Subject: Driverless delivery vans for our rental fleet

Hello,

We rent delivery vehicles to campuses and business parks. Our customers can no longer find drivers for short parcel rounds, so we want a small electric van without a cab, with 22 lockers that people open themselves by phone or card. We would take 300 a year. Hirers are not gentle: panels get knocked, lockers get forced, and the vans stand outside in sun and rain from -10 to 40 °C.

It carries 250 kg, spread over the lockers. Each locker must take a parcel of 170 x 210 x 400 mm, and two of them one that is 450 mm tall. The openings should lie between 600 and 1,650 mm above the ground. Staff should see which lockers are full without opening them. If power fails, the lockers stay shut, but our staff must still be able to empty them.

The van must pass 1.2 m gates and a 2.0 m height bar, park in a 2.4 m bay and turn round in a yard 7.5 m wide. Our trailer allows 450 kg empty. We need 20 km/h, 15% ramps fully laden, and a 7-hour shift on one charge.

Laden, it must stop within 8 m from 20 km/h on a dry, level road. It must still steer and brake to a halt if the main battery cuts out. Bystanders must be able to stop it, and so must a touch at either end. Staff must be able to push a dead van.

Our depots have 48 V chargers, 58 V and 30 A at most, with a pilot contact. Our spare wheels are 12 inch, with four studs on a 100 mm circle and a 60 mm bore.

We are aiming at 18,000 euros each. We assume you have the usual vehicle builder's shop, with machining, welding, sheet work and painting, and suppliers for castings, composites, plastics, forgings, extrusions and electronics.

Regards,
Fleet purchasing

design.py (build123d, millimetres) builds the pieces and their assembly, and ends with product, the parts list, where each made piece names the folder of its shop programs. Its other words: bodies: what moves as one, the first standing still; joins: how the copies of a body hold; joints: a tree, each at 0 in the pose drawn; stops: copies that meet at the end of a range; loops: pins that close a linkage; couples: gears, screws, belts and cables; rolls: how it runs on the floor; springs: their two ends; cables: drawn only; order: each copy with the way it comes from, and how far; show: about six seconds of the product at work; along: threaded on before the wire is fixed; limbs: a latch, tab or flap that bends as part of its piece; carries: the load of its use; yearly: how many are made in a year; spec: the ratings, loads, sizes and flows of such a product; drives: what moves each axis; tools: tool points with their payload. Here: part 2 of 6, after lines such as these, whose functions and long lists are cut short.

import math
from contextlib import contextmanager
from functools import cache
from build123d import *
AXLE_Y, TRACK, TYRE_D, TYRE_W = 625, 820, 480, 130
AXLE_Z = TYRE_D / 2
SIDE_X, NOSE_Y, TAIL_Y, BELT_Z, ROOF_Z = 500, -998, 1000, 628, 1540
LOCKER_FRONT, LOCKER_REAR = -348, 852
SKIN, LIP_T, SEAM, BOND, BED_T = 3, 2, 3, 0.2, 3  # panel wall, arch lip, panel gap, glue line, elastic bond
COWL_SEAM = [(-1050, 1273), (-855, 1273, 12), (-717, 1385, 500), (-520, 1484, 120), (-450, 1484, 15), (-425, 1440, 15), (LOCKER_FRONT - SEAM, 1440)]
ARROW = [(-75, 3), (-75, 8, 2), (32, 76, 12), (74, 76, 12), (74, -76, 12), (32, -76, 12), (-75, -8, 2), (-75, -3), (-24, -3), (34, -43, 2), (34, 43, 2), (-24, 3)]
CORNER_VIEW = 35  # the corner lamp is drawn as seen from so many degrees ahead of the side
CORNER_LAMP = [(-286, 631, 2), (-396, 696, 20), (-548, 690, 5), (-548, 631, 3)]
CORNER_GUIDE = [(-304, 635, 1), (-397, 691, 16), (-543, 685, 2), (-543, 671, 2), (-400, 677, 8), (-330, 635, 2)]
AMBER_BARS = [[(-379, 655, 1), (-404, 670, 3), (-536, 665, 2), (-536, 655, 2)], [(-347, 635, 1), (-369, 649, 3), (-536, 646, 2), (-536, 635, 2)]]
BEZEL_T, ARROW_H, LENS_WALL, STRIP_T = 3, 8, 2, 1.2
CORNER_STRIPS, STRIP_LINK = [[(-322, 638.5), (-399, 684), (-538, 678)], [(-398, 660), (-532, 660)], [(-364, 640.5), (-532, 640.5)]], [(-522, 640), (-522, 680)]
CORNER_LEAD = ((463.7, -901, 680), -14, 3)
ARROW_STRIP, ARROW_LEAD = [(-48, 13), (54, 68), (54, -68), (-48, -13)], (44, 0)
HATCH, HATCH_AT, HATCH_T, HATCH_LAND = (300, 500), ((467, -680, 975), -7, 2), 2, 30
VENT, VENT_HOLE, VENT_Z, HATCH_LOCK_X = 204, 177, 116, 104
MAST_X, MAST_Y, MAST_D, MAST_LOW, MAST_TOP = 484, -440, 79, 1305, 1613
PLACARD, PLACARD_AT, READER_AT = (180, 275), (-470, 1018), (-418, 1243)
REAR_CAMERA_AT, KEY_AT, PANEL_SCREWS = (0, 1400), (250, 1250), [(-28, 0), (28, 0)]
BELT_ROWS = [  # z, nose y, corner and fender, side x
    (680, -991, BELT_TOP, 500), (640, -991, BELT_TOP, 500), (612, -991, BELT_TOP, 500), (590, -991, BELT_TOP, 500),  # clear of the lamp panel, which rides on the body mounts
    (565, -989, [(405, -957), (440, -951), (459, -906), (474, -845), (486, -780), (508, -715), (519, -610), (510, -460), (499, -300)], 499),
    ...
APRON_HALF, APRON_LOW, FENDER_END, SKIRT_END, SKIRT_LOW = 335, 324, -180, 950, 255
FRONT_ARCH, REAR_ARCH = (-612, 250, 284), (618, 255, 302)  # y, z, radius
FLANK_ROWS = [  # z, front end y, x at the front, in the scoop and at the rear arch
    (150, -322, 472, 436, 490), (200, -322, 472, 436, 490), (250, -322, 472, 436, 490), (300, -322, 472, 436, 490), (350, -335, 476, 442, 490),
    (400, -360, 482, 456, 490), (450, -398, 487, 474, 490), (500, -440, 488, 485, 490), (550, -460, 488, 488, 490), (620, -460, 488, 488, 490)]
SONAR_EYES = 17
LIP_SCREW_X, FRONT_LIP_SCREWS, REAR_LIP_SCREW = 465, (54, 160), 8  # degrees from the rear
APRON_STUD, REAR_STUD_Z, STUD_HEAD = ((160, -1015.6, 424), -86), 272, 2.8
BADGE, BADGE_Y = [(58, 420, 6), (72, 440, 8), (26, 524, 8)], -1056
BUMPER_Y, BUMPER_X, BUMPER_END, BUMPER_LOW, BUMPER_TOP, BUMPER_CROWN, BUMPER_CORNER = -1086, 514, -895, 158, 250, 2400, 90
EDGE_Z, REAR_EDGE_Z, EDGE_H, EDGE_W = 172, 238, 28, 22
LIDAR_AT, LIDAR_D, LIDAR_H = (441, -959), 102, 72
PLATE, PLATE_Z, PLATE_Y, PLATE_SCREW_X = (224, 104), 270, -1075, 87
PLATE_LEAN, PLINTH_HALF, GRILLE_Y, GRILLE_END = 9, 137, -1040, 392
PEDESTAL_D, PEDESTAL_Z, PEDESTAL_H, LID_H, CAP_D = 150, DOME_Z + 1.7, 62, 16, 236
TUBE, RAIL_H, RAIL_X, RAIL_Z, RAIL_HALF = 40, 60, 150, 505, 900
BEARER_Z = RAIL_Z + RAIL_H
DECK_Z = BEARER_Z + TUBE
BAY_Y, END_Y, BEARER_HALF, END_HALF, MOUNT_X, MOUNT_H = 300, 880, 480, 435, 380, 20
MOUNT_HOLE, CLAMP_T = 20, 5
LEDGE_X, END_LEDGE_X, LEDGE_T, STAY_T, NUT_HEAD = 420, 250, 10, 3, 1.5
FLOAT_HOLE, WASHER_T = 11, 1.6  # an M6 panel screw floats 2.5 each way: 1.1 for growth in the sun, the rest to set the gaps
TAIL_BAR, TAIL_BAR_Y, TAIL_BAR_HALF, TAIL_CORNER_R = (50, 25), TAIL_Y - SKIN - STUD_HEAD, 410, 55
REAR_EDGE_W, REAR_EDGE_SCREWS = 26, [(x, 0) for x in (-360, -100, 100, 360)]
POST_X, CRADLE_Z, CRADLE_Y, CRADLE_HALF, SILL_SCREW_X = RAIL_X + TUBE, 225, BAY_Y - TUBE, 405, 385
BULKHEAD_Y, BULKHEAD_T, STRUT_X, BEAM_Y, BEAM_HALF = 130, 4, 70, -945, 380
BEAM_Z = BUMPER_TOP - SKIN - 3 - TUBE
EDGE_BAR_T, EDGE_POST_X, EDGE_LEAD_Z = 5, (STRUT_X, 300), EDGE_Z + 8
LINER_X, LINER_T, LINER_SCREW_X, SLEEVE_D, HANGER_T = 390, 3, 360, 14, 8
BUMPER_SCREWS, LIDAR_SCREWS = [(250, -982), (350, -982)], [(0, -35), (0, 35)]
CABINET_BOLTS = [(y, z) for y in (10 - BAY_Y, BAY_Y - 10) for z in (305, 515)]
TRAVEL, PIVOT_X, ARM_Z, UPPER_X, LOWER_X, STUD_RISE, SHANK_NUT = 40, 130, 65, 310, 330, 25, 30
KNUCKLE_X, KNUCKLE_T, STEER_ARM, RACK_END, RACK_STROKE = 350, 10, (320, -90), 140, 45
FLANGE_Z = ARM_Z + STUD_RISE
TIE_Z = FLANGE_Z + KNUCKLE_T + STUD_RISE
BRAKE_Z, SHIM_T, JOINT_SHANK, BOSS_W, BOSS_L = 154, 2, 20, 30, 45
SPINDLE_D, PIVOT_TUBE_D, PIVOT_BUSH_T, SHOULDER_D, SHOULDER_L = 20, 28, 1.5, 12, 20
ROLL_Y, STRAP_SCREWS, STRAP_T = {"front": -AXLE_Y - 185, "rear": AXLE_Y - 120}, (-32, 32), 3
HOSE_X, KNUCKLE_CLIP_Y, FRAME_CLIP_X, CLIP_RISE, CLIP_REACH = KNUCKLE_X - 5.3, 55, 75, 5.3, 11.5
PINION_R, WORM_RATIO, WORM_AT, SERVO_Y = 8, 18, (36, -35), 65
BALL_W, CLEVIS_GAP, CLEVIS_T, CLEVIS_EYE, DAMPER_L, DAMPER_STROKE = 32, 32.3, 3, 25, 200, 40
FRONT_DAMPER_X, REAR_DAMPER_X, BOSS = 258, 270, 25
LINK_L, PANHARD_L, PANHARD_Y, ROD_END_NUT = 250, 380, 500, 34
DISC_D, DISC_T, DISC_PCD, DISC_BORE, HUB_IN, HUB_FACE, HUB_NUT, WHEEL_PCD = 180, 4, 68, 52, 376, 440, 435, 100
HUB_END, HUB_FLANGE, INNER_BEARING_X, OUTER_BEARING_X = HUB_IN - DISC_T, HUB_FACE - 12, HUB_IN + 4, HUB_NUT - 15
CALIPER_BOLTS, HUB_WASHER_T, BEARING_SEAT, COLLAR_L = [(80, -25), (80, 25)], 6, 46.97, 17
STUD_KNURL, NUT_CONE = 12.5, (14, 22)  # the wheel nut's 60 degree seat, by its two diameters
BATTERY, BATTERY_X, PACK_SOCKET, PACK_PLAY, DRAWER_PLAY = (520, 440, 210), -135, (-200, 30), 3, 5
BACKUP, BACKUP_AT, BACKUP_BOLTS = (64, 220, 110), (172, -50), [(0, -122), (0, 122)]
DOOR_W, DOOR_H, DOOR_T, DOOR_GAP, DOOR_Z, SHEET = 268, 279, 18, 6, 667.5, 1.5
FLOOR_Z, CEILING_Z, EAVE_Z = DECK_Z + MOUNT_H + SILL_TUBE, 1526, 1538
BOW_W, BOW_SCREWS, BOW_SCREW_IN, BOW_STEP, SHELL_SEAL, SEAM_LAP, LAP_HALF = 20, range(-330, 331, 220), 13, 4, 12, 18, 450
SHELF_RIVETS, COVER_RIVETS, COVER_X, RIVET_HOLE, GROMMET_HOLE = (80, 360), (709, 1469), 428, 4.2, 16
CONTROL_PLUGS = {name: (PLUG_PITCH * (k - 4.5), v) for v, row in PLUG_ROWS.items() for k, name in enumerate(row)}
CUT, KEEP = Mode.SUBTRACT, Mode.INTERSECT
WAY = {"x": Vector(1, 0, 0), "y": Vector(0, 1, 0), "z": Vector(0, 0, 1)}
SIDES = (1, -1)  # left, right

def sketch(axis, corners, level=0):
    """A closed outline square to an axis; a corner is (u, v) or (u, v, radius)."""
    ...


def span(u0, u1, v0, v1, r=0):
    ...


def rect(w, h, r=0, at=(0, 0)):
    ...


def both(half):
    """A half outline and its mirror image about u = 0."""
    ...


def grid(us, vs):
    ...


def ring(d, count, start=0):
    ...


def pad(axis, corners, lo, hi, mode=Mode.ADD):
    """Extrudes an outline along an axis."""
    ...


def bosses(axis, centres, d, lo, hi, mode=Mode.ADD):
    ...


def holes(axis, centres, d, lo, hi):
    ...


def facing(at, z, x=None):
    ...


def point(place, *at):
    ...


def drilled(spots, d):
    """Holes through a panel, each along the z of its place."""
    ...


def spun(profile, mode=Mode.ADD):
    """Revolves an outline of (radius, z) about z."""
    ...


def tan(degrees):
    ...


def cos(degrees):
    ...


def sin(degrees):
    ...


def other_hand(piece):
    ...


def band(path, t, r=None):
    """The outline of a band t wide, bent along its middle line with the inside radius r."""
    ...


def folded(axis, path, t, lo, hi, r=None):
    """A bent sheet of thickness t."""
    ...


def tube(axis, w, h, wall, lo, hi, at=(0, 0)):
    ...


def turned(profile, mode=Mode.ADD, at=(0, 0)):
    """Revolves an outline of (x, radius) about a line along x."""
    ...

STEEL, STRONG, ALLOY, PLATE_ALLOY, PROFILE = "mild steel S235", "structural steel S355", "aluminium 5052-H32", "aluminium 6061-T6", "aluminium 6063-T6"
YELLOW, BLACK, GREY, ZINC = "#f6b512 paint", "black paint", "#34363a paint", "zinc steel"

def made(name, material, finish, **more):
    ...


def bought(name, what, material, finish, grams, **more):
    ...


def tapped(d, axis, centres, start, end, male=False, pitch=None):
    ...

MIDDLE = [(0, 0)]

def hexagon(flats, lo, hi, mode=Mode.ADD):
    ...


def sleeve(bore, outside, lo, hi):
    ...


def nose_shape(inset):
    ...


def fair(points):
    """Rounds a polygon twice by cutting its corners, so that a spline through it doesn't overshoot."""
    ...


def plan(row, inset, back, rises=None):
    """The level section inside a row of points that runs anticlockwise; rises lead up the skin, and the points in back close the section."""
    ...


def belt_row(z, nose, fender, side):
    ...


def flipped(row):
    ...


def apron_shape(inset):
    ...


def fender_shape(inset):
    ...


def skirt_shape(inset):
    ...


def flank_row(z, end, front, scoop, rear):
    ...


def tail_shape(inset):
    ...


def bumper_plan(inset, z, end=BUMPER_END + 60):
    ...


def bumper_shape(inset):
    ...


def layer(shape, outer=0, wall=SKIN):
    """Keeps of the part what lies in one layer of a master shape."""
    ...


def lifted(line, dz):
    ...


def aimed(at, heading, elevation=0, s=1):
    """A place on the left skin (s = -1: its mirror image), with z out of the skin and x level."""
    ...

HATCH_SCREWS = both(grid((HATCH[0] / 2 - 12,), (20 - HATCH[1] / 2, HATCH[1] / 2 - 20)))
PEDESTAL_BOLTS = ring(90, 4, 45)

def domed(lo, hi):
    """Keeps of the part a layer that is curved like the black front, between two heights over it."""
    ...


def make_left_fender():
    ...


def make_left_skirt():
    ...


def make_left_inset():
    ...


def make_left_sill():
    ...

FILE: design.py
def shell_seal(shape, y0, y1):
    """A band on the box's end, under a shell's edge and round both its shoulders. The shell squeezes it by 3."""
    with BuildPart() as part:
        pad("y", span(-600, 600, COWL_SEAM[-1][1] + 14, 1600), y0, y1)
        layer(shape, 0.3, SHELL_SEAL - 0.3)
        pad("y", span(-LAP_HALF, LAP_HALF, CEILING_Z - 10, CEILING_Z + 2), y0, y1, CUT)
    return part.part


@bought("Cowl seal", "self-adhesive sponge EPDM band 18 x 12, 1.1 m", "foam", "black rubber", 35)
def make_cowl_seal():
    return shell_seal(nose_shape, LOCKER_FRONT - SEAM_LAP, LOCKER_FRONT)


@bought("Tail seal", "self-adhesive sponge EPDM wedge band 18 x 12, 1.1 m", "foam", "black rubber", 32)
def make_tail_seal():
    return shell_seal(tail_shape, LOCKER_REAR, LOCKER_REAR + SEAM_LAP)


@made("Bumper", "ABS", GREY)
def make_bumper():
    x, y = LIDAR_AT
    with BuildPart() as part:
        pad("z", both([(600, -1200), (600, BUMPER_END), (490, BUMPER_END), (470, -908, 10), (240, -908, 20), (200, -990, 20)]), BUMPER_LOW, 300)
        layer(bumper_shape)
        drilled([Pos(s * u, v, BUMPER_TOP) for s in SIDES for u, v in BUMPER_SCREWS], 6.6)
        drilled([Pos(s * x + u, y + v, BUMPER_TOP) for s in SIDES for u, v in LIDAR_SCREWS], 5.5)
        drilled([Pos(s * x, y, BUMPER_TOP) for s in SIDES], 18)
        drilled([aimed((0, BUMPER_Y, EDGE_LEAD_Z), -90)], 8)
    return part.part


def on_arch(y, z, r, angle, x=LIP_SCREW_X):
    """A place on an arch's lip, with z toward the wheel."""
    return facing((x, y + r * cos(angle), z + r * sin(angle)), (0, -cos(angle), -sin(angle)), WAY["x"])


def arch_lip(shape, y, z, r, inner, start, end, screws):
    """A strip, bent hot, that lines a wheel arch between two angles from the rear."""
    with BuildPart() as part:
        revolve(Pos(0, y, z) * Rot(start, 0, 0) * sketch("z", span(inner, 600, r, r + LIP_T)), Axis((0, y, z), (1, 0, 0)), end - start)
        add(shape(SKIN + BOND), mode=KEEP, clean=False)
        drilled([on_arch(y, z, r, angle) for angle in screws], 5.5)
    return part.part


@made("Left front lip", "ABS", YELLOW)
def make_left_front_lip():
    return arch_lip(fender_shape, *FRONT_ARCH, 455, 50, 164, FRONT_LIP_SCREWS)


@made("Left rear lip", "ABS", YELLOW)
def make_left_rear_lip():
    return arch_lip(skirt_shape, *REAR_ARCH, 450, 0, 110, [REAR_LIP_SCREW])


def ledge(outline, row, inset, back, screws, d=7):
    """A shelf that is bonded inside a panel and screwed to the frame."""
    with BuildPart() as part:
        pad("z", outline, -LEDGE_T / 2, LEDGE_T / 2)
        extrude(plan(fair(row), inset, back), LEDGE_T, both=True, mode=KEEP)
        holes("z", screws, d, -LEDGE_T, LEDGE_T)
    return part.part


LEDGE_ROW, LEDGE_IN = belt_row(0, *BELT_ROWS[0][1:]), LEDGE_X - 12


def ledge_screws(end):
    return [(LEDGE_X, end * y) for y in (BAY_Y, AXLE_Y, END_Y)]


def end_ledge(end, half, wing):
    """Runs across behind an apron, with two ears that reach over the bearer."""
    ear = [(END_LEDGE_X + 50, 935, 20), (END_LEDGE_X + 25, END_Y - 18, 10), (END_LEDGE_X - 25, END_Y - 18, 10), (END_LEDGE_X - 60, 940, 20)]
    row = flipped(half) + half if end < 0 else half + flipped(half)
    return ledge(both([(x, end * y, *r) for x, y, *r in wing + ear]), row, SKIN + BOND, [(-end * 400, end * 800), (end * 400, end * 800)], both([(END_LEDGE_X, end * END_Y)]))


@made("Apron ledge", "ABS", "black plastic")
def make_apron_ledge():
    return end_ledge(-1, LEDGE_ROW[:6], [(APRON_HALF, 1050), (APRON_HALF, 935)])


@made("Tail ledge", "ABS", "black plastic")
def make_tail_ledge():
    return end_ledge(1, LEDGE_ROW[18:], [(440, 1050), (440, SKIRT_END + 2), (LEDGE_IN - 10, SKIRT_END + 2, 20)])


@made("Front ledge", "ABS", "black plastic")
def make_front_ledge():
    outline = [(APRON_HALF + 2, -1050), (550, -1050), (550, FENDER_END), (LEDGE_IN, FENDER_END), (LEDGE_IN, -930, 20), (APRON_HALF + 2, -930)]
    return ledge(outline, LEDGE_ROW[1:15], SKIN + BOND, [(150, 50)], ledge_screws(-1))


@made("Rear ledge", "ABS", "black plastic")
def make_rear_ledge():
    return ledge(span(LEDGE_IN, 550, FENDER_END + 2, SKIRT_END), LEDGE_ROW[11:23], SKIN + BOND, [(350, TAIL_Y), (350, -450)], ledge_screws(1))


@made("Sill ledge", "ABS", "black plastic")
def make_sill_ledge():
    return ledge(span(SILL_SCREW_X - 20, 550, -285, 285, 5), flank_row(0, *FLANK_ROWS[0][1:]), 0, [(330, 600), (330, -400)], grid((SILL_SCREW_X,), (-CRADLE_Y, CRADLE_Y)), FLOAT_HOLE)


# ======== Lamps and outside fittings
def corner_layer(outlines, base, wall, draft=0):
    """What lies between two heights over the cheek, inside outlines that are drawn in the corner lamp's view."""
    with BuildPart() as part:
        for outline in outlines:
            extrude(Rot(0, 0, -CORNER_VIEW) * sketch("x", outline, 800), 130, dir=(cos(CORNER_VIEW), -sin(CORNER_VIEW), 0), taper=-draft)
        layer(nose_shape, -BOND - base - wall, wall)
    return part.part


def corner_lens(outline):
    return corner_layer([outline], BEZEL_T + 0.1, LENS_WALL)


@made("Left lamp bezel", "ASA", "black plastic")
def make_left_lamp_bezel():
    with BuildPart() as part:
        add(corner_layer([CORNER_LAMP], 0, BEZEL_T, -0.6))
        add(corner_layer([band(path, 5) for path in CORNER_STRIPS], -BOND, BOND + BEZEL_T + 0.1, 0.6), mode=CUT, clean=False)  # a light well behind each lens
        add(corner_layer([band(STRIP_LINK, 6)], -BOND, 2 * BOND + STRIP_T), mode=CUT, clean=False)
    return part.part


@bought("Left corner strip", "self-adhesive COB LED strips 5 wide with resistors, 12 V, white 2 W and amber 3 W, IP67, on one lead, left", "silicone", "white plastic", 12)
def make_left_corner_strip():  # they light each bar from end to end
    with BuildPart() as part:
        add(corner_layer([band(path, 5) for path in (*CORNER_STRIPS, STRIP_LINK)], 0, STRIP_T))
        with Locations(aimed(*CORNER_LEAD) * Pos(0, 0, -8.5)):
            Cylinder(2, 19)
        with Locations(aimed(*CORNER_LEAD) * Pos(0, 0, -9.25)):
            Cylinder(4.9, 17.5)  # sealing bung and keyed plug
    return part.part


@bought("Right corner strip", "self-adhesive COB LED strips 5 wide with resistors, 12 V, white 2 W and amber 3 W, IP67, on one lead, right", "silicone", "white plastic", 12)
def make_right_corner_strip():
    return other_hand(make_left_corner_strip())


@made("Left light guide", "PC", "white plastic")
def make_left_light_guide():  # opal, so that it glows
    return corner_lens(CORNER_GUIDE)


@made("Left upper amber", "PC", "#e07a14 plastic")
def make_left_upper_amber():
    return corner_lens(AMBER_BARS[0])


@made("Left lower amber", "PC", "#e07a14 plastic")
def make_left_lower_amber():
    return corner_lens(AMBER_BARS[1])


@made("Arrow lamp", "acrylic", "white plastic")
def make_arrow_lamp():  # a hollow opal lens
    with BuildPart() as room:
        extrude(Face(sketch("z", ARROW, -3).outer_wire().offset_2d(-LENS_WALL, Kind.INTERSECTION)), ARROW_H + 4, dir=WAY["z"], taper=1)
        domed(-1, ARROW_H - LENS_WALL)
    with BuildPart() as part:
        extrude(sketch("z", ARROW, -3), ARROW_H + 4, dir=WAY["z"], taper=1)
        domed(BOND, ARROW_H)
        add(room.part, mode=CUT)
    return part.part


@bought("Arrow strip", "self-adhesive two-colour COB LED strip 10 wide with resistors, 12 V, white or amber 4 W, IP67, 0.35 m", "silicone", "white plastic", 12)
def make_arrow_strip():  # amber, it shows the turn signal straight ahead
    with BuildPart() as part:
        folded("z", ARROW_STRIP, 10, -3, 3, 2)
        bosses("z", [ARROW_LEAD], 13, -3, 3)
        domed(BOND, BOND + STRIP_T)
        bosses("z", [ARROW_LEAD], 9.8, -18, 0.5)  # sealing bung and keyed plug
    return part.part


@made("Badge housing", "ASA", "black plastic")
def make_badge_housing():
    with BuildPart() as part:
        for inset, mode in ((0, Mode.ADD), (SKIN, CUT)):
            outline = sketch("y", both(BADGE), BADGE_Y + inset).outer_wire().offset_2d(-1 - inset)
            extrude(Face(outline), 70, dir=WAY["y"], taper=-1, mode=mode)
        fillet(part.faces().sort_by(Axis.Y)[0].edges(), SKIN)
        add(apron_shape(-BOND), mode=CUT, clean=False)
    return part.part


@made("Left mast", "ASA", "black plastic")
def make_left_mast():
    top, foot = MAST_D / 2, MAST_D / 2 + (MAST_TOP - MAST_LOW) * tan(0.6)  # draft
    with BuildPart() as blank:
        spun([(0, MAST_TOP), (top, MAST_TOP, 6), (foot, MAST_LOW), (foot - SKIN, MAST_LOW), (top - SKIN, MAST_TOP - SKIN, 3), (0, MAST_TOP - SKIN)])
    with BuildPart() as part:
        add(Pos(MAST_X, MAST_Y) * Rot(0, 0, 180) * blank.part)
        pad("y", [(400, MAST_LOW), (SIDE_X + 40, MAST_LOW), (SIDE_X + 40, MAST_LOW + 35), (SIDE_X + 2, MAST_LOW + 5), (SIDE_X + BOND, 1495), (400, 1495)], MAST_Y - 50, MAST_Y + 50, CUT)
        add(nose_shape(-BOND), mode=CUT, clean=False)
    return part.part


@made("Right fender", "ABS", YELLOW)
def make_right_fender():
    return other_hand(make_left_fender())


@made("Right skirt", "ABS", YELLOW)
def make_right_skirt():
    return other_hand(make_left_skirt())


@made("Right sill", "ABS", YELLOW)
def make_right_sill():
    return other_hand(make_left_sill())


@made("Right front lip", "ABS", YELLOW)
def make_right_front_lip():
    return other_hand(make_left_front_lip())


@made("Right rear lip", "ABS", YELLOW)
def make_right_rear_lip():
    return other_hand(make_left_rear_lip())


@made("Right inset", "ABS", GREY)
def make_right_inset():
    return other_hand(make_left_inset())


@made("Right lamp bezel", "ASA", "black plastic")
def make_right_lamp_bezel():
    return other_hand(make_left_lamp_bezel())


@made("Right light guide", "PC", "white plastic")
def make_right_light_guide():
    return other_hand(make_left_light_guide())


@made("Right upper amber", "PC", "#e07a14 plastic")
def make_right_upper_amber():
    return other_hand(make_left_upper_amber())


@made("Right lower amber", "PC", "#e07a14 plastic")
def make_right_lower_amber():
    return other_hand(make_left_lower_amber())


@made("Right mast", "ASA", "black plastic")
def make_right_mast():
    return other_hand(make_left_mast())


GRILLE_R = BUMPER_CROWN + BUMPER_Y - GRILLE_Y
GRILLE_FROM, GRILLE_TO = (math.degrees(math.asin(x / GRILLE_R)) for x in (PLINTH_HALF + 3, GRILLE_END))


@made("Grille", "ASA", "black plastic")
def make_grille():
    ribs = [(GRILLE_R + u, 8 + 9 * k + v) for k in range(7) for u, v in ((0, 0), (3, 0.4), (3, 1.6), (0, 2))]
    section = [(GRILLE_R - 14, 0), (GRILLE_R, 0.2), *ribs, (GRILLE_R, 83.8), (GRILLE_R - 3, 84), (GRILLE_R - 3, 3.2), (GRILLE_R - 14, 3)]
    half = GRILLE_R * sin((GRILLE_TO - GRILLE_FROM) / 2)
    with BuildPart() as part:
        revolve(Pos(-GRILLE_R, 0) * Rot(0, 0, -5) * sketch("y", section), Axis((-GRILLE_R, 0, 0), (0, 0, 1)), 10)
        pad("z", [(-20, -half), (5, 0.5 - half), (5, half - 0.5), (-20, half)], -1, 90, KEEP)
    return part.part


PLATE_PLACE = aimed((0, PLATE_Y, PLATE_Z), -90, PLATE_LEAN)
PLATE_SCREWS = grid((-PLATE_SCREW_X, PLATE_SCREW_X), (PLATE[1] / 2 - 14,))


def plinth_shape(inset):
    front = lambda z: (PLATE_Y + inset + (z - PLATE_Z) * tan(PLATE_LEAN), z)
    half, back = PLINTH_HALF - inset, GRILLE_Y + 20
    with BuildPart() as shape:
        pad("x", [front(230.6 + inset), (back, 230 + inset), (back, 322 - inset), front(321 - inset)], -200, 200)
        pad("z", both([(half + 0.5, back), (half, -1050 + inset / 3, 8 - inset), (half - 30, -1090 + inset / 3)]), 200, 350, KEEP)
    return shape.part


@made("Plinth", "ASA", "black plastic")
def make_plinth():
    with BuildPart() as part:
        add(plinth_shape(0))
        add(plinth_shape(SKIN), mode=CUT)
        drilled([PLATE_PLACE * Pos(*c) for c in PLATE_SCREWS], 6.6)
    return part.part


@made("Number plate", ALLOY, "white paint")
def make_number_plate():
    with BuildPart() as part:
        pad("z", rect(*PLATE, 4), 0, SHEET)
        for x, y in PLATE_SCREWS:
            pad("z", rect(32, 6.4, 3.2, (x - math.copysign(12, x), y)), 0, SHEET, CUT)
    return part.part


@made("Placard", "ABS", "white plastic")
def make_placard():
    with BuildPart() as part:
        pad("z", rect(*PLACARD, 3), 0, 0.5)
    return part.part


@bought("Front contact edge", "safety contact edge 28 x 22, two NC channels, 24 V, self-adhesive", "rubber EPDM", "#3a3c40 rubber", 600)
def make_front_contact_edge():
    with BuildPart() as part:
        extrude(bumper_plan(-EDGE_W, EDGE_Z - EDGE_H / 2, BUMPER_END), EDGE_H, dir=WAY["z"])
        fillet([e for e in part.edges() if e.bounding_box().size.Z < 1 and e.center().Y < BUMPER_END - 1], 11)
        add(bumper_shape(-0.1), mode=CUT)
    return part.part


def tail_plan(grow):
    """The line of the rear edge, from the back of the tail bar; it wraps round both corners."""
    half = TAIL_BAR_HALF + TAIL_CORNER_R + grow
    return span(-half, half, -200, grow, TAIL_CORNER_R + grow)


@bought("Rear contact edge", "safety contact edge 28 x 26 in aluminium channel with bent ends, two NC channels, 24 V", "aluminium", "black rubber", 750, threads=tapped(6, "y", REAR_EDGE_SCREWS, 0, 12))
def make_rear_contact_edge():  # its back stands 31 beyond the stop button, more than it can be squeezed
    end = -TAIL_BAR[0] - 30
    with BuildPart() as part:
        pad("z", tail_plan(REAR_EDGE_W), -EDGE_H / 2, EDGE_H / 2)
        fillet(part.edges().filter_by(Axis.Z, reverse=True), 11)
        pad("z", tail_plan(0), -EDGE_H, EDGE_H, CUT)
        pad("z", span(-600, 600, end, 100), -EDGE_H, EDGE_H, KEEP)
        holes("y", REAR_EDGE_SCREWS, 6, 0, 12)
    return part.part


LID_SCREWS = ring(PEDESTAL_D - 10, 3, 90)


@made("Pedestal", PLATE_ALLOY, BLACK, threads=tapped(4, "z", LID_SCREWS, PEDESTAL_H, PEDESTAL_H - 10))
def make_pedestal():
    r = PEDESTAL_D / 2
    with BuildPart() as part:
        spun([(11, 0), (r, 0), (r, PEDESTAL_H), (r - 10, PEDESTAL_H), (r - 10, 6), (11, 6)])
        holes("z", PEDESTAL_BOLTS, 6.6, 0, 6)
        holes("z", LID_SCREWS, 4, PEDESTAL_H - 10, PEDESTAL_H)
        holes("z", LID_SCREWS, 3.3, PEDESTAL_H - 13, PEDESTAL_H)
    return part.part


@bought("Pedestal gasket", "full-face flange gasket EN 1514-1 DN 32 PN 6, 2 thick", "rubber EPDM", "black rubber", 22)
def make_pedestal_gasket():
    with BuildPart() as part:
        spun(span(21.5, 60, 0, 2))
        holes("z", PEDESTAL_BOLTS, 14, 0, 2)
    return part.part


@made("Pedestal lid", PLATE_ALLOY, BLACK)
def make_pedestal_lid():
    r = PEDESTAL_D / 2 + 3
    with BuildPart() as part:
        spun([(11, 0), (r, 0), (r, LID_H - 3), (r - 3, LID_H), (11, LID_H)])
        holes("z", LID_SCREWS, 4.5, 0, LID_H)
        holes("z", LIDAR_SCREWS, 5.5, 0, LID_H)
    return part.part


@made("Lidar cap", PLATE_ALLOY, BLACK)
def make_lidar_cap():
    r, bore = CAP_D / 2, LIDAR_D / 2 + 0.3
    with BuildPart() as part:
        spun([(3.3, 0), (bore, 0), (bore, -22), (bore + 5, -22), (bore + 5, -5), (r, -5), (r, -1), (40, 5), (3.3, 5)])
    return part.part


LIDAR = "16-line lidar 905 nm, 9 to 36 V, 10 W, Ethernet"


@bought("Lidar body", LIDAR, "aluminium", "aluminium", 800, threads=tapped(5, "z", LIDAR_SCREWS, 0, 11) + tapped(6, "z", MIDDLE, LIDAR_H, LIDAR_H - 10))
def make_lidar_body():
    r = LIDAR_D / 2
    with BuildPart() as part:
        spun([(0, -12), (7, -12), (7, 0), (r, 0), (r, 12, 2), (38, 12), (38, LIDAR_H - 12), (r, LIDAR_H - 12, 2), (r, LIDAR_H, 2), (0, LIDAR_H)])
        holes("z", LIDAR_SCREWS, 5, 0, 11)
        holes("z", MIDDLE, 6, LIDAR_H - 10, LIDAR_H)
    return part.part


@bought("Lidar window", LIDAR, "PC", "#17465f plastic", 40)
def make_lidar_window():
    return sleeve(LIDAR_D - 8, LIDAR_D - 3, 12, LIDAR_H - 12)


@bought("Sonar", "twin ultrasonic range sensor 12 V 0.3 W, RS-485, bond-in, IP67", "ABS", "#26282a plastic", 45)
def make_sonar():
    eyes = grid((-SONAR_EYES, SONAR_EYES), (0,))
    with BuildPart() as part:
        pad("z", rect(70, 36, 17.9), 0, 3)
        bosses("z", eyes, 21.8, -24, 0)
        holes("z", eyes, 26, 2, 3)
        bosses("z", eyes, 16, 2, 3.5)
    return part.part


@bought("Camera", "dome camera 1080p, USB, 5 V 2 W, bond-in, IP67", "PC", "black plastic", 120)
def make_camera():
    with BuildPart() as part:
        spun([(0, -25), (11.97, -25), (11.97, BOND), (40, BOND), (40, 4, 2), (36, 4), (24, 26, 36), (0, 26)])
    return part.part


@bought("Card reader", "NFC card reader 12 V 1 W, RS-485, self-adhesive", "PC", YELLOW, 50)
def make_card_reader():
    with BuildPart() as part:
        pad("z", rect(80, 88, 6), 0, 2)
        bosses("z", MIDDLE, 62, 2, 3.5)
        bosses("z", [(22, 0)], 14, -16, 0)
    return part.part


PANEL_THREADS = tapped(4, "z", PANEL_SCREWS, 0, 9)


def panel_unit(w, h, r, depth):
    pad("z", rect(w, h, r), 0, depth)
    bosses("z", MIDDLE, 22, -20, 0)  # keyed socket
    holes("z", PANEL_SCREWS, 4, 0, 9)


@bought("Tail lamp", "LED tail, stop and turn lamp 12 V 5 W, RS-485", "PC", "red plastic", 180, threads=PANEL_THREADS)
def make_tail_lamp():
    with BuildPart() as part:
        panel_unit(190, 64, 20, 16)
        fillet(part.edges().group_by(Axis.Z)[-1], 5)
    return part.part


@bought("Charge inlet", "touch-safe charge inlet 58 V 30 A with sprung lid, pilot pin and a contact that a plug opens", "PA6", "black plastic", 160, threads=PANEL_THREADS)
def make_charge_inlet():
    with BuildPart() as part:
        panel_unit(76, 76, 10, 12)
        bosses("z", MIDDLE, 58, 12, 20)
    return part.part


@bought("Speaker", "outdoor speaker with amplifier 12 V 10 W, RS-485", "ABS", "black plastic", 250, threads=PANEL_THREADS)
def make_speaker():
    with BuildPart() as part:
        panel_unit(110, 110, 30, 18)
        holes("z", ring(70, 12) + ring(36, 6), 9, 14, 18)
    return part.part


STOP = "sealed vehicle emergency stop, 22 mm mount, mushroom head, two NC contacts 24 V 3 A"


@bought("Stop button body", STOP, "pa6", "black plastic", 42, threads=tapped(22, "z", MIDDLE, -13, -0.5, True, 1.5))
def make_stop_button_body():
    with BuildPart() as part:
        spun([(0, -47), (10, -47), (10, -13), (11, -13), (11, 0), (14.75, 0), (14.75, 11), (8.03, 11), (8.03, 1), (0, 1)])
    return part.part


@bought("Stop button head", STOP, "pa6", "red plastic", 14)
def make_stop_button_head():
    with BuildPart() as part:
        spun([(0, 6), (8, 6), (8, 20), (20, 20), (20, 39, 10), (0, 39)])
    return part.part


@bought("Stop button nut", "panel nut M22 x 1.5", "pa6", "grey plastic", 4, threads=tapped(22, "z", MIDDLE, -SKIN - 6, -SKIN, pitch=1.5))
def make_stop_button_nut():
    return sleeve(22, 30, -SKIN - 6, -SKIN)


@bought("Key switch", "sealed key switch, 22 mm mount, off and on, 60 V 1 A", "zinc alloy", "chrome", 70, threads=tapped(22, "z", MIDDLE, -13, -0.5, True, 1.5))
def make_key_switch():
    with BuildPart() as part:
        spun([(0, -47), (10, -47), (10, -13), (11, -13), (11, 0), (14.75, 0), (14.75, 11, 2), (0, 11)])
        pad("z", rect(2, 9), 3, 11, CUT)
    return part.part


# ======== Service hatch in the left cheek. Its fan takes 270 W out of the nose with a rise of 10 K.
VENT_SCREWS, CAM_Z = grid((-95, 95), (-95, 95)), -HATCH_T - NUT_HEAD - SKIN - 6


@made("Hatch", ALLOY, YELLOW)
def make_hatch():
    with BuildPart() as part:
        pad("z", rect(*HATCH, 15), -HATCH_T, 0)
        holes("z", HATCH_SCREWS, 7.5, -HATCH_T, 0)
        holes("z", both([(HATCH_LOCK_X, 0)]), 16.3, -HATCH_T, 0)
        for z in (-VENT_Z, VENT_Z):
            pad("z", rect(VENT_HOLE, VENT_HOLE, 2, (0, z)), -HATCH_T, 0, CUT)
            holes("z", lifted(VENT_SCREWS, z), 4.5, -HATCH_T, 0)
    return part.part


@bought("Hatch seal", "self-adhesive sponge EPDM strip 8 x 2, 1.4 m", "foam", "black rubber", 4)
def make_hatch_seal():  # squeezed to 1.5
    with BuildPart() as part:
        for inset, mode in ((HATCH_LAND - 10, Mode.ADD), (HATCH_LAND - 2, CUT)):
            pad("z", rect(HATCH[0] - 2 * inset, HATCH[1] - 2 * inset, 45 - inset), -HATCH_T - 2, -HATCH_T, mode)
    return part.part


def vent(depth):
    """A louvred front and the duct behind it; filter mat and impeller are left out."""
    pad("z", rect(VENT, VENT, 6), 0, 9)
    pad("z", rect(VENT_HOLE - 1, VENT_HOLE - 1, 3), -depth, 0)
    holes("z", MIDDLE, 165, -depth, 3)
    for k in range(-5, 6):
        pad("x", [(14 * k, 2), (14 * k + 7, 2), (14 * k - 1, 10), (14 * k - 8, 10)], -82, 82, CUT)
    holes("z", VENT_SCREWS, 4, 0, 8)


@bought("Filter fan", "filter fan 204 x 204, 24 V 12 W, 80 m3/h through both filters, IP54", "ABS", "black plastic", 750, threads=tapped(4, "z", VENT_SCREWS, 0, 8))
def make_filter_fan():
    with BuildPart() as part:
        vent(55)
        bosses("z", MIDDLE, 55, -55, -20)  # motor
        pad("z", rect(170, 10), -55, -50)
    return part.part


@bought("Outlet filter", "louvred outlet filter 204 x 204, IP54", "ABS", "black plastic", 300, threads=tapped(4, "z", VENT_SCREWS, 0, 8))
def make_outlet_filter():
    with BuildPart() as part:
        vent(22)
    return part.part


@bought("Hatch lock", "cam lock barrel 16, keyed alike, sealed", "zinc alloy", "chrome", 25, threads=tapped(16, "z", MIDDLE, CAM_Z, -0.5, True, 1) + tapped(5, "z", MIDDLE, CAM_Z - 1.8, -4))
def make_hatch_lock():  # its plug is drawn as one with it, locked
    with BuildPart() as part:
        spun([(0, CAM_Z), (8, CAM_Z), (8, 0), (10.5, 0), (10.5, 4, 2), (0, 4)])
        pad("z", rect(7, 7), CAM_Z - 1.8, CAM_Z)
        pad("z", rect(2, 8), -2, 4, CUT)
        holes("z", MIDDLE, 5, CAM_Z - 2, -4)
    return part.part


@bought("Hatch lock nut", "panel nut M16 x 1", ZINC, ZINC, 4, threads=tapped(16, "z", MIDDLE, -HATCH_T - 3.5, -HATCH_T, pitch=1))
def make_hatch_lock_nut():
    with BuildPart() as part:
        hexagon(20, -HATCH_T - 3.5, -HATCH_T)
        holes("z", MIDDLE, 16, -10, 0)
    return part.part


@bought("Hatch cam", "cranked tongue 30 for a cam lock, offset 6", ZINC, ZINC, 10)
def make_hatch_cam():
    with BuildPart() as part:
        folded("y", [(-9, CAM_Z - 1), (11, CAM_Z - 1), (18, CAM_Z + 4.9), (30, CAM_Z + 4.9)], 2, -9, 9)
        pad("z", rect(7.1, 7.1), CAM_Z - 2, CAM_Z, CUT)
    return part.part


# ======== Frame, MIG welded and then powder coated
STRAP_Y = [y + dy for y in ROLL_Y.values() for dy in STRAP_SCREWS]


@made("Rail", STEEL, BLACK)
def make_rail():
    with BuildPart() as part:
        tube("y", TUBE, RAIL_H, 2.5, -RAIL_HALF, RAIL_HALF)
        holes("z", grid((0,), STRAP_Y), 11, -RAIL_H, 0)  # rivet nuts for the anti-roll bars
    return part.part


def bearer(half, ledges, mounts=True):
    with BuildPart() as part:
        tube("x", TUBE, TUBE, 2, -half, half)
        if mounts:
            holes("z", both([(MOUNT_X, 0)]), MOUNT_HOLE, -TUBE, TUBE)
        else:
            holes("z", both([(LINER_SCREW_X, 0)]), 3.8, -TUBE, 0)
        holes("z", both(grid(ledges, (0,))), FLOAT_HOLE, -TUBE, TUBE)  # drilled from one jig after welding
    return part.part


@made("Axle bearer", STEEL, BLACK)
def make_axle_bearer():
    return bearer(BEARER_HALF, [LEDGE_X], mounts=False)


@made("Bay bearer", STEEL, BLACK)
def make_bay_bearer():
    return bearer(BEARER_HALF, [LEDGE_X])


@made("End bearer", STEEL, BLACK)
def make_end_bearer():
    return bearer(END_HALF, [END_LEDGE_X, LEDGE_X])


@made("Tail bearer", STEEL, BLACK)
def make_tail_bearer():
    return bearer(BEARER_HALF, [END_LEDGE_X, LEDGE_X])


@made("Bearer sleeve", STEEL, ZINC)
def make_bearer_sleeve():
    return sleeve(9, SLEEVE_D, 3 - MOUNT_H, TUBE + MOUNT_H - 3)

def bay_post(low, cabinet_y):
    with BuildPart() as part:
        tube("z", TUBE, TUBE, 2, low, BEARER_Z)
        holes("x", [(cabinet_y, z) for _, z in CABINET_BOLTS[:2]], 9, 0, TUBE)
    return part.part


@made("Front post", STEEL, BLACK)
def make_front_post():
    return bay_post(CRADLE_Z, 10)


@made("Rear post", STEEL, BLACK)
def make_rear_post():
    return bay_post(AXLE_Z - ARM_Z - 22, -10)


@made("Cradle bar", STEEL, BLACK)
def make_cradle_bar():
    with BuildPart() as part:
        tube("x", TUBE, TUBE, 2, -CRADLE_HALF, CRADLE_HALF)
        holes("z", grid((-SILL_SCREW_X, SILL_SCREW_X), (0,)), 9, -TUBE, 0)
    return part.part


def strut(y0, y1):
    with BuildPart() as part:
        tube("y", TUBE, TUBE, 2, y0, y1)
        holes("z", [(0, (y0 + y1) / 2)], 6, -TUBE, 0)  # vent and drain
    return part.part


@made("Bumper horn", STEEL, BLACK)
def make_bumper_horn():
    return strut(BEAM_Y + TUBE / 2, -AXLE_Y - BULKHEAD_Y - BULKHEAD_T)


@made("Cradle tie", STEEL, BLACK)
def make_cradle_tie():
    return strut(-AXLE_Y + BULKHEAD_Y + BULKHEAD_T, -CRADLE_Y - TUBE / 2)


@made("Panhard stub", STEEL, BLACK)
def make_panhard_stub():
    return strut(BAY_Y + TUBE / 2, PANHARD_Y + 22)


@made("Bumper beam", STEEL, BLACK)
def make_bumper_beam():
    with BuildPart() as part:
        tube("x", TUBE, TUBE, 2, -BEAM_HALF, BEAM_HALF)
    return part.part


@made("Tail hanger", STRONG, BLACK)
def make_tail_hanger():
    root, end = RAIL_HALF + HANGER_T / 2, TAIL_BAR_Y - HANGER_T / 2
    with BuildPart() as part:
        folded("x", [(root, DECK_Z - 8), (root, 400), (end, 300), (end, REAR_EDGE_Z - 16)], HANGER_T, -25, 25, 10)
        holes("y", [(0, REAR_STUD_Z)], 6.6, 900, 1100)
    return part.part


TAIL_BAR_T, REAR_LEAD_X = 1.5, CONTROL_PLUGS["rear edge"][0]


@made("Tail bar", STEEL, BLACK)
def make_tail_bar():  # backs the rear contact edge, and stands beyond all that is on the tail shell
    w, h = TAIL_BAR
    with BuildPart() as part:
        tube("x", w, h, TAIL_BAR_T, -TAIL_BAR_HALF, TAIL_BAR_HALF, (w / 2, 0))
        holes("y", REAR_EDGE_SCREWS, 6.6, w / 2, w)
        holes("y", REAR_EDGE_SCREWS, 13, 0, w / 2)  # the screws and their key pass through
        holes("y", [(REAR_LEAD_X, 0)], GROMMET_HOLE, 0, w)
    return part.part


@made("Bumper plate", STRONG, BLACK)
def make_bumper_plate():
    x, y = LIDAR_AT
    with BuildPart() as part:
        pad("z", [(225, -920), (225, -1000, 8), (x - 40, -1000), (x - 10, y - 46, 10), (x + 12, y - 46, 10), (x + 38, y - 10, 20), (x + 38, -914, 8), (x - 40, -914)], 0, 3)
        holes("z", BUMPER_SCREWS, 6.6, 0, 3)
        holes("z", [(x + u, y + v) for u, v in LIDAR_SCREWS], 5.5, 0, 3)
        holes("z", [LIDAR_AT], 18, 0, 3)
    return part.part


@made("Edge bar", STRONG, BLACK)
def make_edge_bar():  # backs the contact edge from end to end, and stands ahead of the lidars
    low = EDGE_Z - EDGE_BAR_T / 2
    with BuildPart() as part:
        extrude(bumper_plan(SKIN + 0.5, low, BUMPER_END), EDGE_BAR_T, dir=WAY["z"])
        extrude(bumper_plan(SKIN + 35, low), EDGE_BAR_T, dir=WAY["z"], mode=CUT)
        for x, y in both(grid(EDGE_POST_X, (BEAM_Y,))):
            pad("z", span(x - 23, x + 23, BUMPER_Y + 32, y + 23), low, low + EDGE_BAR_T)
    return part.part


@made("Edge post", STEEL, BLACK)
def make_edge_post():
    with BuildPart() as part:
        tube("z", TUBE, TUBE, 2, EDGE_Z + EDGE_BAR_T / 2, BEAM_Z)
        holes("y", [(0, BEAM_Z - 18)], 6, 0, TUBE)  # vent and drain
    return part.part


FENDER_SEAT, ARCH_SEAT, SKIRT_SEAT = on_arch(*FRONT_ARCH, FRONT_LIP_SCREWS[1], 0), on_arch(*FRONT_ARCH, FRONT_LIP_SCREWS[0], 0), on_arch(*REAR_ARCH, REAR_LIP_SCREW, 0)


def behind_lip(seat, run):
    return tuple(point(seat, 0, run, -LIP_T - STAY_T / 2))[1:]


def stay_thread(seat):
    return [{"male": False, "d": 5, "pitch": 0.8, "from": list(point(seat, 0, 0, -LIP_T)), "to": list(point(seat, 0, 0, -LIP_T - STAY_T))}]


def lip_stay(seat, path):
    """A strip from the frame to the back of an arch's lip."""
    with BuildPart() as part:
        folded("x", path, STAY_T, -10, 10)
        drilled([seat], 5)
    return part.part


@made("Fender stay", STEEL, BLACK, threads=stay_thread(FENDER_SEAT))
def make_fender_stay():
    knee, foot = behind_lip(FENDER_SEAT, 42), BEAM_Z + TUBE - STAY_T / 2
    return lip_stay(FENDER_SEAT, [behind_lip(FENDER_SEAT, -12), knee, (knee[0], foot), (-935, foot)])


@made("Arch stay", STEEL, BLACK, threads=stay_thread(ARCH_SEAT))
def make_arch_stay():
    foot = BEARER_Z - STAY_T / 2
    knee = behind_lip(ARCH_SEAT, (foot - behind_lip(ARCH_SEAT, 0)[1]) / cos(FRONT_LIP_SCREWS[0]))
    return lip_stay(ARCH_SEAT, [behind_lip(ARCH_SEAT, -12), knee, (-AXLE_Y - 12, foot)])


@made("Skirt stay", STEEL, BLACK, threads=stay_thread(SKIRT_SEAT))
def make_skirt_stay():
    foot = RAIL_HALF + STAY_T / 2
    knee = behind_lip(SKIRT_SEAT, (behind_lip(SKIRT_SEAT, 0)[0] - foot) / sin(REAR_LIP_SCREW))
    return lip_stay(SKIRT_SEAT, [behind_lip(SKIRT_SEAT, -12), knee, (foot, DECK_Z - 8)])


@made("Apron stay", STEEL, BLACK)
def make_apron_stay():  # from its stud
    head, foot = STUD_HEAD + 2.5, BEAM_Z + TUBE + 2.5 - APRON_STUD[0][2]
    with BuildPart() as part:
        folded("x", [(head, 14), (head, -30), (50, foot), (86, foot)], 5, -15, 15)
        pad("y", rect(10.6, 6.6, 3), 0, 10, CUT)
    return part.part


FRAME_CLIPS = both([(FRAME_CLIP_X, -CLIP_REACH - 12)])


@made("Bulkhead", STRONG, BLACK, threads=tapped(5, "y", FRAME_CLIPS, 0, BULKHEAD_T))
def make_bulkhead():
    with BuildPart() as part:
        folded("z", [(178, 36), (178, 2), (-178, 2), (-178, 36)], BULKHEAD_T, -ARM_Z - 25, RAIL_Z - AXLE_Z, 5)
        holes("y", grid((-PIVOT_X, PIVOT_X), (-ARM_Z, ARM_Z)), SHOULDER_D, 0, BULKHEAD_T)  # H7, reamed in line after welding
        holes("y", FRAME_CLIPS, 5, 0, BULKHEAD_T)
        holes("y", grid((-45, 45), (TIE_Z,)) + grid((-55,), (BRAKE_Z - 45, BRAKE_Z + 45)), 9, 0, BULKHEAD_T)  # rack in front, brake unit behind
        pad("y", span(-90, 90, 40, 88, 20), 0, BULKHEAD_T, CUT)
        holes("y", [(-WORM_AT[0], TIE_Z + WORM_AT[1])], 20, 0, BULKHEAD_T)  # in front, the steering's hand key passes through
        pad("y", span(-110, 110, 218, 250, 15), 0, BULKHEAD_T, CUT)  # cable way
    return part.part


@made("Clevis", STEEL, BLACK)
def make_clevis():
    leg, top = (CLEVIS_GAP + CLEVIS_T) / 2, CLEVIS_EYE + 15
    with BuildPart() as part:
        folded("x", [(-leg, top), (-leg, CLEVIS_T / 2), (leg, CLEVIS_T / 2), (leg, top)], CLEVIS_T, -16, 16)
        pad("y", [(-16, 0), (16, 0), (16, top, 14), (-16, top, 14)], -30, 30, KEEP)
        holes("y", [(0, CLEVIS_EYE)], 10.3, -30, 30)
    return part.part


@made("Wheel liner", ALLOY, BLACK)
def make_wheel_liner():
    r = BEARER_Z - AXLE_Z - LINER_T / 2
    half = [(r * sin(60), r * cos(60))] + [(r * sin(a) / cos(15), r * cos(a) / cos(15)) for a in (45, 15)]  # it ends clear of the cabinet's lid
    with BuildPart() as part:
        folded("x", both(half), LINER_T, -50, 50, 4)
        holes("z", [(LINER_SCREW_X - LINER_X, 0)], 5.2, 0, BEARER_Z)
        holes("z", [(LEDGE_X - LINER_X, 0)], FLOAT_HOLE, 0, BEARER_Z)
    return part.part


@made("Undertray", "steel DC01", BLACK)
def make_undertray():
    with BuildPart() as part:
        pad("z", rect(2 * CRADLE_HALF - 10, 2 * CRADLE_Y + 32, 5), 0, 1.5)
        holes("z", grid((-300, 0, 300), (0,)), 12, 0, 1.5)  # drains
        holes("z", [(BACKUP_AT[0] + u, BACKUP_AT[1] + v) for u, v in BACKUP_BOLTS], 6.6, 0, 1.5)
    return part.part


DRAWER_HALF = BATTERY[1] / 2 + 2
LOCK_BOLTS, PACK_BOLTS = grid((-225, -125), (24,)), both([(200, 56)])  # along the pack from its middle, and up from the undertray


@made("Drawer guide", STEEL, BLACK)
def make_drawer_guide():
    with BuildPart() as part:
        pad("x", [(0, 0), (40, 0), (40, 3), (3, 3), (3, 40), (0, 40)], -260, 260)
        holes("y", both(LOCK_BOLTS), 9, 0, 3)
    return part.part


@made("Battery drawer", ALLOY, "aluminium")
def make_battery_drawer():  # pack, drawer and guide are bolted together at the rear wall; all the play lies at the front one
    front, rear = 1 - DRAWER_HALF - PACK_PLAY, DRAWER_HALF - 1
    with BuildPart() as part:
        folded("x", [(front, 76), (front, 1), (rear, 1), (rear, 76)], 2, -260, 260)
        holes("y", PACK_BOLTS, 9, -300, 300)
        holes("y", LOCK_BOLTS, 9, 0, 300)
    return part.part


@bought("Pack shim", "shim plate 30 x 50 for M8, sold from 1 to 5 thick", "aluminium", "aluminium", 12)
def make_pack_shim():  # picked to fill what the pack leaves of its play; the screw keeps it in
    with BuildPart() as part:
        pad("y", span(-15, 15, -15, 35, 3), -PACK_PLAY, 0)
        holes("y", MIDDLE, 9, -PACK_PLAY, 0)
    return part.part


PACK_HOLES = [(x, z - 2) for x, z in LOCK_BOLTS + PACK_BOLTS]


@bought("Battery", "LiFePO4 battery pack 48 V 128 Ah, 6.1 kWh, with charger-fed cell heater, BMS protection, thermistors, key-switched main relay and 150 A fuse", "steel", "#3b4a5c paint", 58000,
        threads=[t for s in SIDES for t in tapped(8, "y", PACK_HOLES, s * 220, s * 204)])
def make_battery():
    l, w, h = BATTERY
    with BuildPart() as part:
        pad("x", span(-w / 2, w / 2, 0, h, 6), -l / 2, l / 2)
        pad("z", span(-l / 2 - 24, -l / 2, -70, 70, 0), 120, 136)  # pull handle
        pad("z", span(-l / 2 - 16, -l / 2, -60, 60), 120, 136, CUT)
        pad("z", rect(36, 90, 5, PACK_SOCKET), h, h + 18)  # keyed power and CAN socket, within reach of the open flank
        for s in SIDES:
            holes("y", PACK_HOLES, 8, *sorted((s * 220, s * 204)))
    return part.part


# It takes over without a break if the pack trips: 41 A to brake and steer to a stop, then an hour of hazard lamps and radio link.
@bought("Backup battery", "DC UPS 48 V 50 A, LiFePO4 2.5 Ah, IP67, with BMS protection, thermistors, charger, ideal diodes, fuse, key input and CAN", "aluminium", "#3b4a5c paint", 1900)
def make_backup_battery():
    w, l, h = BACKUP
    with BuildPart() as part:
        pad("z", rect(w - 8, l + 48, 5), 0, 4)
        pad("z", rect(w, l, 6), 0, h)
        pad("z", rect(44, l - 20, 3), h, h + SOCKET_H)  # row of keyed sockets
        holes("z", BACKUP_BOLTS, 6.6, 0, 4)
    return part.part


# ======== Front suspension
SPINDLE_HALF = BULKHEAD_Y - SHIM_T
PIVOT_HALF = SPINDLE_HALF - PIVOT_BUSH_T - 0.3
SHOULDER_SEAT, SPINDLE_THREAD = 14.5, 33


@made("Pivot tube", STEEL, BLACK)
def make_pivot_tube():
    with BuildPart() as part:
        bosses("y", MIDDLE, PIVOT_TUBE_D, -PIVOT_HALF, PIVOT_HALF)
        holes("y", MIDDLE, PIVOT_TUBE_D - 6, -PIVOT_HALF, PIVOT_HALF)
        for s in SIDES:
            holes("y", MIDDLE, SPINDLE_D + 2 * PIVOT_BUSH_T, *sorted((s * PIVOT_HALF, s * (PIVOT_HALF - 20))))  # H7 for the bushes
    return part.part


# A fitted shoulder takes the 2.4 kN of peak braking across each end, with 50 MPa on the bulkhead. 20 kN of preload put 120 MPa on the end face.
@made("Pivot spindle", "stainless steel 303", "steel", threads=[t for s in SIDES for t in tapped(10, "x", MIDDLE, s * (SPINDLE_HALF - SHOULDER_SEAT), s * (SPINDLE_HALF - SPINDLE_THREAD))])
def make_pivot_spindle():
    r, seat = SPINDLE_D / 2 - 0.02, SHOULDER_D / 2  # H7 for an ISO 7379 shoulder
    bore = [(SPINDLE_THREAD + 6, 0), (SPINDLE_THREAD + 6, 4.25), (SPINDLE_THREAD, 4.25), (SPINDLE_THREAD, 5), (SHOULDER_SEAT, 5), (SHOULDER_SEAT, seat - 0.1), (SHOULDER_SEAT - 0.5, seat - 0.1), (SHOULDER_SEAT - 0.5, seat)]
    with BuildPart() as part:
        turned(both([(SPINDLE_HALF - depth, radius) for depth, radius in bore + [(0.3, seat), (0, seat + 0.3), (0, r - 0.3), (0.3, r)]]))
    return part.part


@bought("Pivot screw", "shoulder screw 12 x 20, M10, 12.9", "alloy steel 42CrMo4", ZINC, 41, threads=tapped(10, "z", MIDDLE, -SHOULDER_L - 16, -SHOULDER_L - 3, True))
def make_pivot_screw():  # ISO 7379
    r, end = SHOULDER_D / 2 - 0.01, -SHOULDER_L
    with BuildPart() as part:
        spun([(0, 8), (8.3, 8), (9, 7.3), (9, 0), (r, 0), (r, end + 0.4), (r - 0.4, end), (4, end), (4, end - 3), (5, end - 3), (5, end - 15), (4, end - 16), (0, end - 16)])
        hexagon(6, 3, 8, CUT)
    return part.part


@bought("Pivot shim", "hardened and ground shim washer 12.2 x 30, 45 HRC, sold from 0.5 to 3 thick", "stainless steel 420", "steel", 9)
def make_pivot_shim():  # inside the bulkhead it is picked to fill the gap that the welded frame leaves, and sets the caster; outside it lies under the screw's head
    return sleeve(SHOULDER_D + 0.2, 30, 0, SHIM_T)


@bought("Pivot bush", "flanged composite bush 20 x 23 x 16.5, flange 30", "mild steel strip with sintered bronze and PTFE lining", "tin-plated steel", 16)
def make_pivot_bush():
    r, t = SPINDLE_D / 2, PIVOT_BUSH_T
    with BuildPart() as part:
        spun([(r, t), (15, t), (15, 0), (r + t, 0), (r + t, -15), (r, -15)])
    return part.part


def wishbone_plate(reach):
    root, boss, side = PIVOT_TUBE_D / 2, reach - SHANK_NUT - BOSS_L, BOSS_W / 2
    half = [(root, 105), (root + 14, 105, 10), (boss + 12, 40, 10), (boss + 30, side + 6), (boss + 30, side), (boss, side), (boss - 4, side + 5), (boss - 16, side + 7, 10), (root + 18, 66, 8)]
    with BuildPart() as part:
        pad("z", half + [(x, -y, *r) for x, y, *r in reversed(half)], -4, 4)
    return part.part


@made("Upper wishbone", STRONG, BLACK)
def make_upper_wishbone():
    return wishbone_plate(UPPER_X - PIVOT_X)


@made("Lower wishbone", STRONG, BLACK)
def make_lower_wishbone():
    return wishbone_plate(LOWER_X - PIVOT_X)


@made("Wishbone boss", STRONG, BLACK)
def make_wishbone_boss():
    with BuildPart() as part:
        pad("x", rect(BOSS_W, BOSS), -BOSS_L, 0)
        holes("x", MIDDLE, JOINT_SHANK, -BOSS_L, 0)  # H7
    return part.part


# The wheel's loads bend only the plain shank: 72 MPa at full bump, 115 MPa at peak braking.
WISHBONE_JOINT = "sealed load-carrying suspension ball joint, forged, plain 20 shank with M12 tail, M12 stud, 20 degrees each way, 25 kN pull-out"
JOINT_TAIL = (-SHANK_NUT - BOSS_L - 24, -SHANK_NUT - BOSS_L + 2)
STUD_THREAD = tapped(12, "z", MIDDLE, STUD_RISE + 6, STUD_RISE + 27, True)


def ball_socket():
    spun([(0, -14), (16, -14, 5), (16, 6, 2), (0, 6)])
    Sphere(11.03, mode=CUT)


def ball_stud():
    with BuildPart() as part:
        Sphere(11)
        spun([(0, 0), (6, 0), (6, STUD_RISE - 7), (9, STUD_RISE - 4), (9, STUD_RISE), (6, STUD_RISE), (6, STUD_RISE + 26), (5, STUD_RISE + 27), (0, STUD_RISE + 27)])
    return part.part


@bought("Wishbone joint housing", WISHBONE_JOINT, "alloy steel 42CrMo4", ZINC, 260, threads=tapped(12, "x", MIDDLE, *JOINT_TAIL, True))
def make_wishbone_joint_housing():
    (tip, root), r = JOINT_TAIL, JOINT_SHANK / 2 - 0.015
    with BuildPart() as part:
        turned([(tip, 0), (tip, 5), (tip + 1, 6), (root, 6), (root, r - 1), (root + 1, r), (-SHANK_NUT, r), (-SHANK_NUT, 12.5), (-22, 12.5), (-12, 9), (-12, 0)])
        ball_socket()
    return part.part


@bought("Wishbone joint stud", WISHBONE_JOINT, "alloy steel 42CrMo4", "steel", 75, threads=STUD_THREAD)
def make_wishbone_joint_stud():
    return ball_stud()


BALL_JOINT = "sealed ball joint, M16 shank, M12 stud, 20 degrees each way, 15 kN"


@bought("Ball joint housing", BALL_JOINT, "steel", ZINC, 150, threads=tapped(16, "x", MIDDLE, -20, -58, True))
def make_ball_joint_housing():
    with BuildPart() as part:
        bosses("x", MIDDLE, 16, -58, -12)
        ball_socket()
    return part.part


@bought("Ball joint stud", BALL_JOINT, "steel", "steel", 75, threads=STUD_THREAD)
def make_ball_joint_stud():
    return ball_stud()


KNUCKLE_CLIP = [(KNUCKLE_CLIP_Y, -CLIP_REACH)]


@made("Left knuckle", STRONG, ZINC, threads=tapped(5, "x", KNUCKLE_CLIP, KNUCKLE_X, KNUCKLE_X + KNUCKLE_T))
def make_left_knuckle():
    t, (arm_x, arm_y), root = KNUCKLE_T, STEER_ARM, KNUCKLE_X - 11
    web, flange = KNUCKLE_X + t / 2, FLANGE_Z + t / 2
    with BuildPart() as part:
        folded("y", [(root, flange), (web, flange), (web, -flange), (root, -flange)], t, -25, 25, 10)
        pad("z", [(root, 25), (UPPER_X - 17, 25, 18), (UPPER_X - 17, -20, 20), (arm_x - 15, arm_y - 18, 14), (arm_x + 23, arm_y - 18, 14), (arm_x + 14, -25, 4), (root, -25)], FLANGE_Z, FLANGE_Z + t)
        pad("z", [(root, 25), (LOWER_X - 28, 25, 8), (LOWER_X - 28, -25, 8), (root, -25)], -FLANGE_Z - t, -FLANGE_Z)
        pad("x", [(25, -60), (94, -38, 12), (94, 38, 12), (25, 60)], KNUCKLE_X, KNUCKLE_X + t)  # caliper ear
        holes("x", CALIPER_BOLTS, 9, KNUCKLE_X, KNUCKLE_X + t)
        holes("x", MIDDLE, 25, KNUCKLE_X, KNUCKLE_X + t)
        holes("x", KNUCKLE_CLIP, 5, KNUCKLE_X, KNUCKLE_X + t)
        holes("z", [(UPPER_X, 0), STEER_ARM], 12.1, FLANGE_Z, FLANGE_Z + t)
        holes("z", [(LOWER_X, 0)], 12.1, -FLANGE_Z - t, -FLANGE_Z)
    return part.part


@made("Right knuckle", STRONG, ZINC, threads=tapped(5, "x", KNUCKLE_CLIP, -KNUCKLE_X, -KNUCKLE_X - KNUCKLE_T))
def make_right_knuckle():
    return other_hand(make_left_knuckle())


AXLE_END = [(HUB_NUT - 1.5, 12.5), (HUB_NUT - 0.5, 11.5), (HUB_NUT - 0.5, 8), (HUB_NUT + 27, 8), (HUB_NUT + 28.5, 6.5), (HUB_NUT + 28.5, 0)]
AXLE_THREAD = tapped(16, "x", MIDDLE, HUB_NUT + 28.5, HUB_NUT + 2.5, True)


@made("Stub axle", STRONG, ZINC, threads=AXLE_THREAD)
def make_stub_axle():
    shoulder = KNUCKLE_X + KNUCKLE_T
    with BuildPart() as part:  # 25 h6 for two 32005 bearings, which the nut clamps; 32 for the seal
        turned([(KNUCKLE_X - 6, 0), (KNUCKLE_X - 6, 11.4), (KNUCKLE_X - 5, 12.4), (shoulder, 12.4), (shoulder, 16), (INNER_BEARING_X - 1.5, 16), (INNER_BEARING_X, 15.3), (INNER_BEARING_X, 12.5), *AXLE_END])
    return part.part


HUB_THREADS = tapped(8, "x", ring(DISC_PCD, 4, 45), HUB_IN, HUB_IN + 15)


def hub(bore):
    """Four M12 studs on a 100 circle round a 60 spigot, and a pilot for the brake disc."""
    pilot = DISC_BORE / 2 - 0.1
    turned([(HUB_END, pilot - 0.5), (HUB_END + 0.5, pilot), (HUB_IN, pilot), (HUB_IN, 40.5), (HUB_IN + 0.5, 41), (HUB_FLANGE, 41), (HUB_FLANGE, 64), (HUB_FACE, 64),
            (HUB_FACE, 29.95), (HUB_FACE + 5, 29.95), (HUB_FACE + 6, 28.95), *bore])
    holes("x", ring(WHEEL_PCD, 4), STUD_KNURL, HUB_FLANGE, HUB_FACE)
    holes("x", ring(DISC_PCD, 4, 45), 8, HUB_IN, HUB_IN + 15)
    holes("x", ring(DISC_PCD, 4, 45), 6.8, HUB_IN, HUB_IN + 20)


@made("Front hub", "steel C45", ZINC, threads=HUB_THREADS)
def make_front_hub():
    seat, inner = BEARING_SEAT / 2, INNER_BEARING_X + 15  # 47 P7 for two 32005 cups, back to back
    with BuildPart() as part:
        hub([(HUB_FACE + 6, 24), (HUB_FACE + 5, seat), (OUTER_BEARING_X, seat), (OUTER_BEARING_X, 20), (inner, 20), (inner, seat), (HUB_END + 1, seat), (HUB_END, 24)])
    return part.part


@made("Rear hub", "steel C45", ZINC, threads=HUB_THREADS)
def make_rear_hub():
    with BuildPart() as part:
        hub([(HUB_FACE + 6, 27), (HUB_FACE + 5, 26), (HUB_NUT, 26), (HUB_NUT, 12.5), (HUB_END + 1, 12.5), (HUB_END, 13.5)])
        pad("x", span(0, 15.8, -4, 4), HUB_END, HUB_NUT, CUT)  # keyway, DIN 6885
    return part.part


@made("Bearing spacer", STEEL, ZINC)
def make_bearing_spacer():  # picked by length, for 0.03 to 0.08 of end float
    with BuildPart() as part:
        turned(span(INNER_BEARING_X + 15, OUTER_BEARING_X, 12.6, 16))
    return part.part


@made("Hub washer", STRONG, ZINC)
def make_hub_washer():
    return sleeve(16.5, 33, 0, HUB_WASHER_T)


COLLAR_D, COLLAR_BORE, RING_SEAT = 35, 25.04, (28.2, 2.8)  # the seat squeezes a 25 x 2 O-ring by 20%


def seal_collar(stock=0):
    """With stock, it is the collar before grinding."""
    start, end, bore, r, seat = HUB_END - COLLAR_L - stock, HUB_END + stock, COLLAR_BORE / 2 - stock, COLLAR_D / 2 + stock, RING_SEAT[0] / 2
    lead, floor = 2 * stock, HUB_END - RING_SEAT[1]
    with BuildPart() as part:
        turned([(start, bore), (start, r - 1 - lead), (start + 1 + lead, r), (end, r), (end, seat + 0.3 + stock), (HUB_END - 0.3, seat), (floor + 0.6, seat), (floor, seat - 0.6), (floor, bore)])
    return part.part
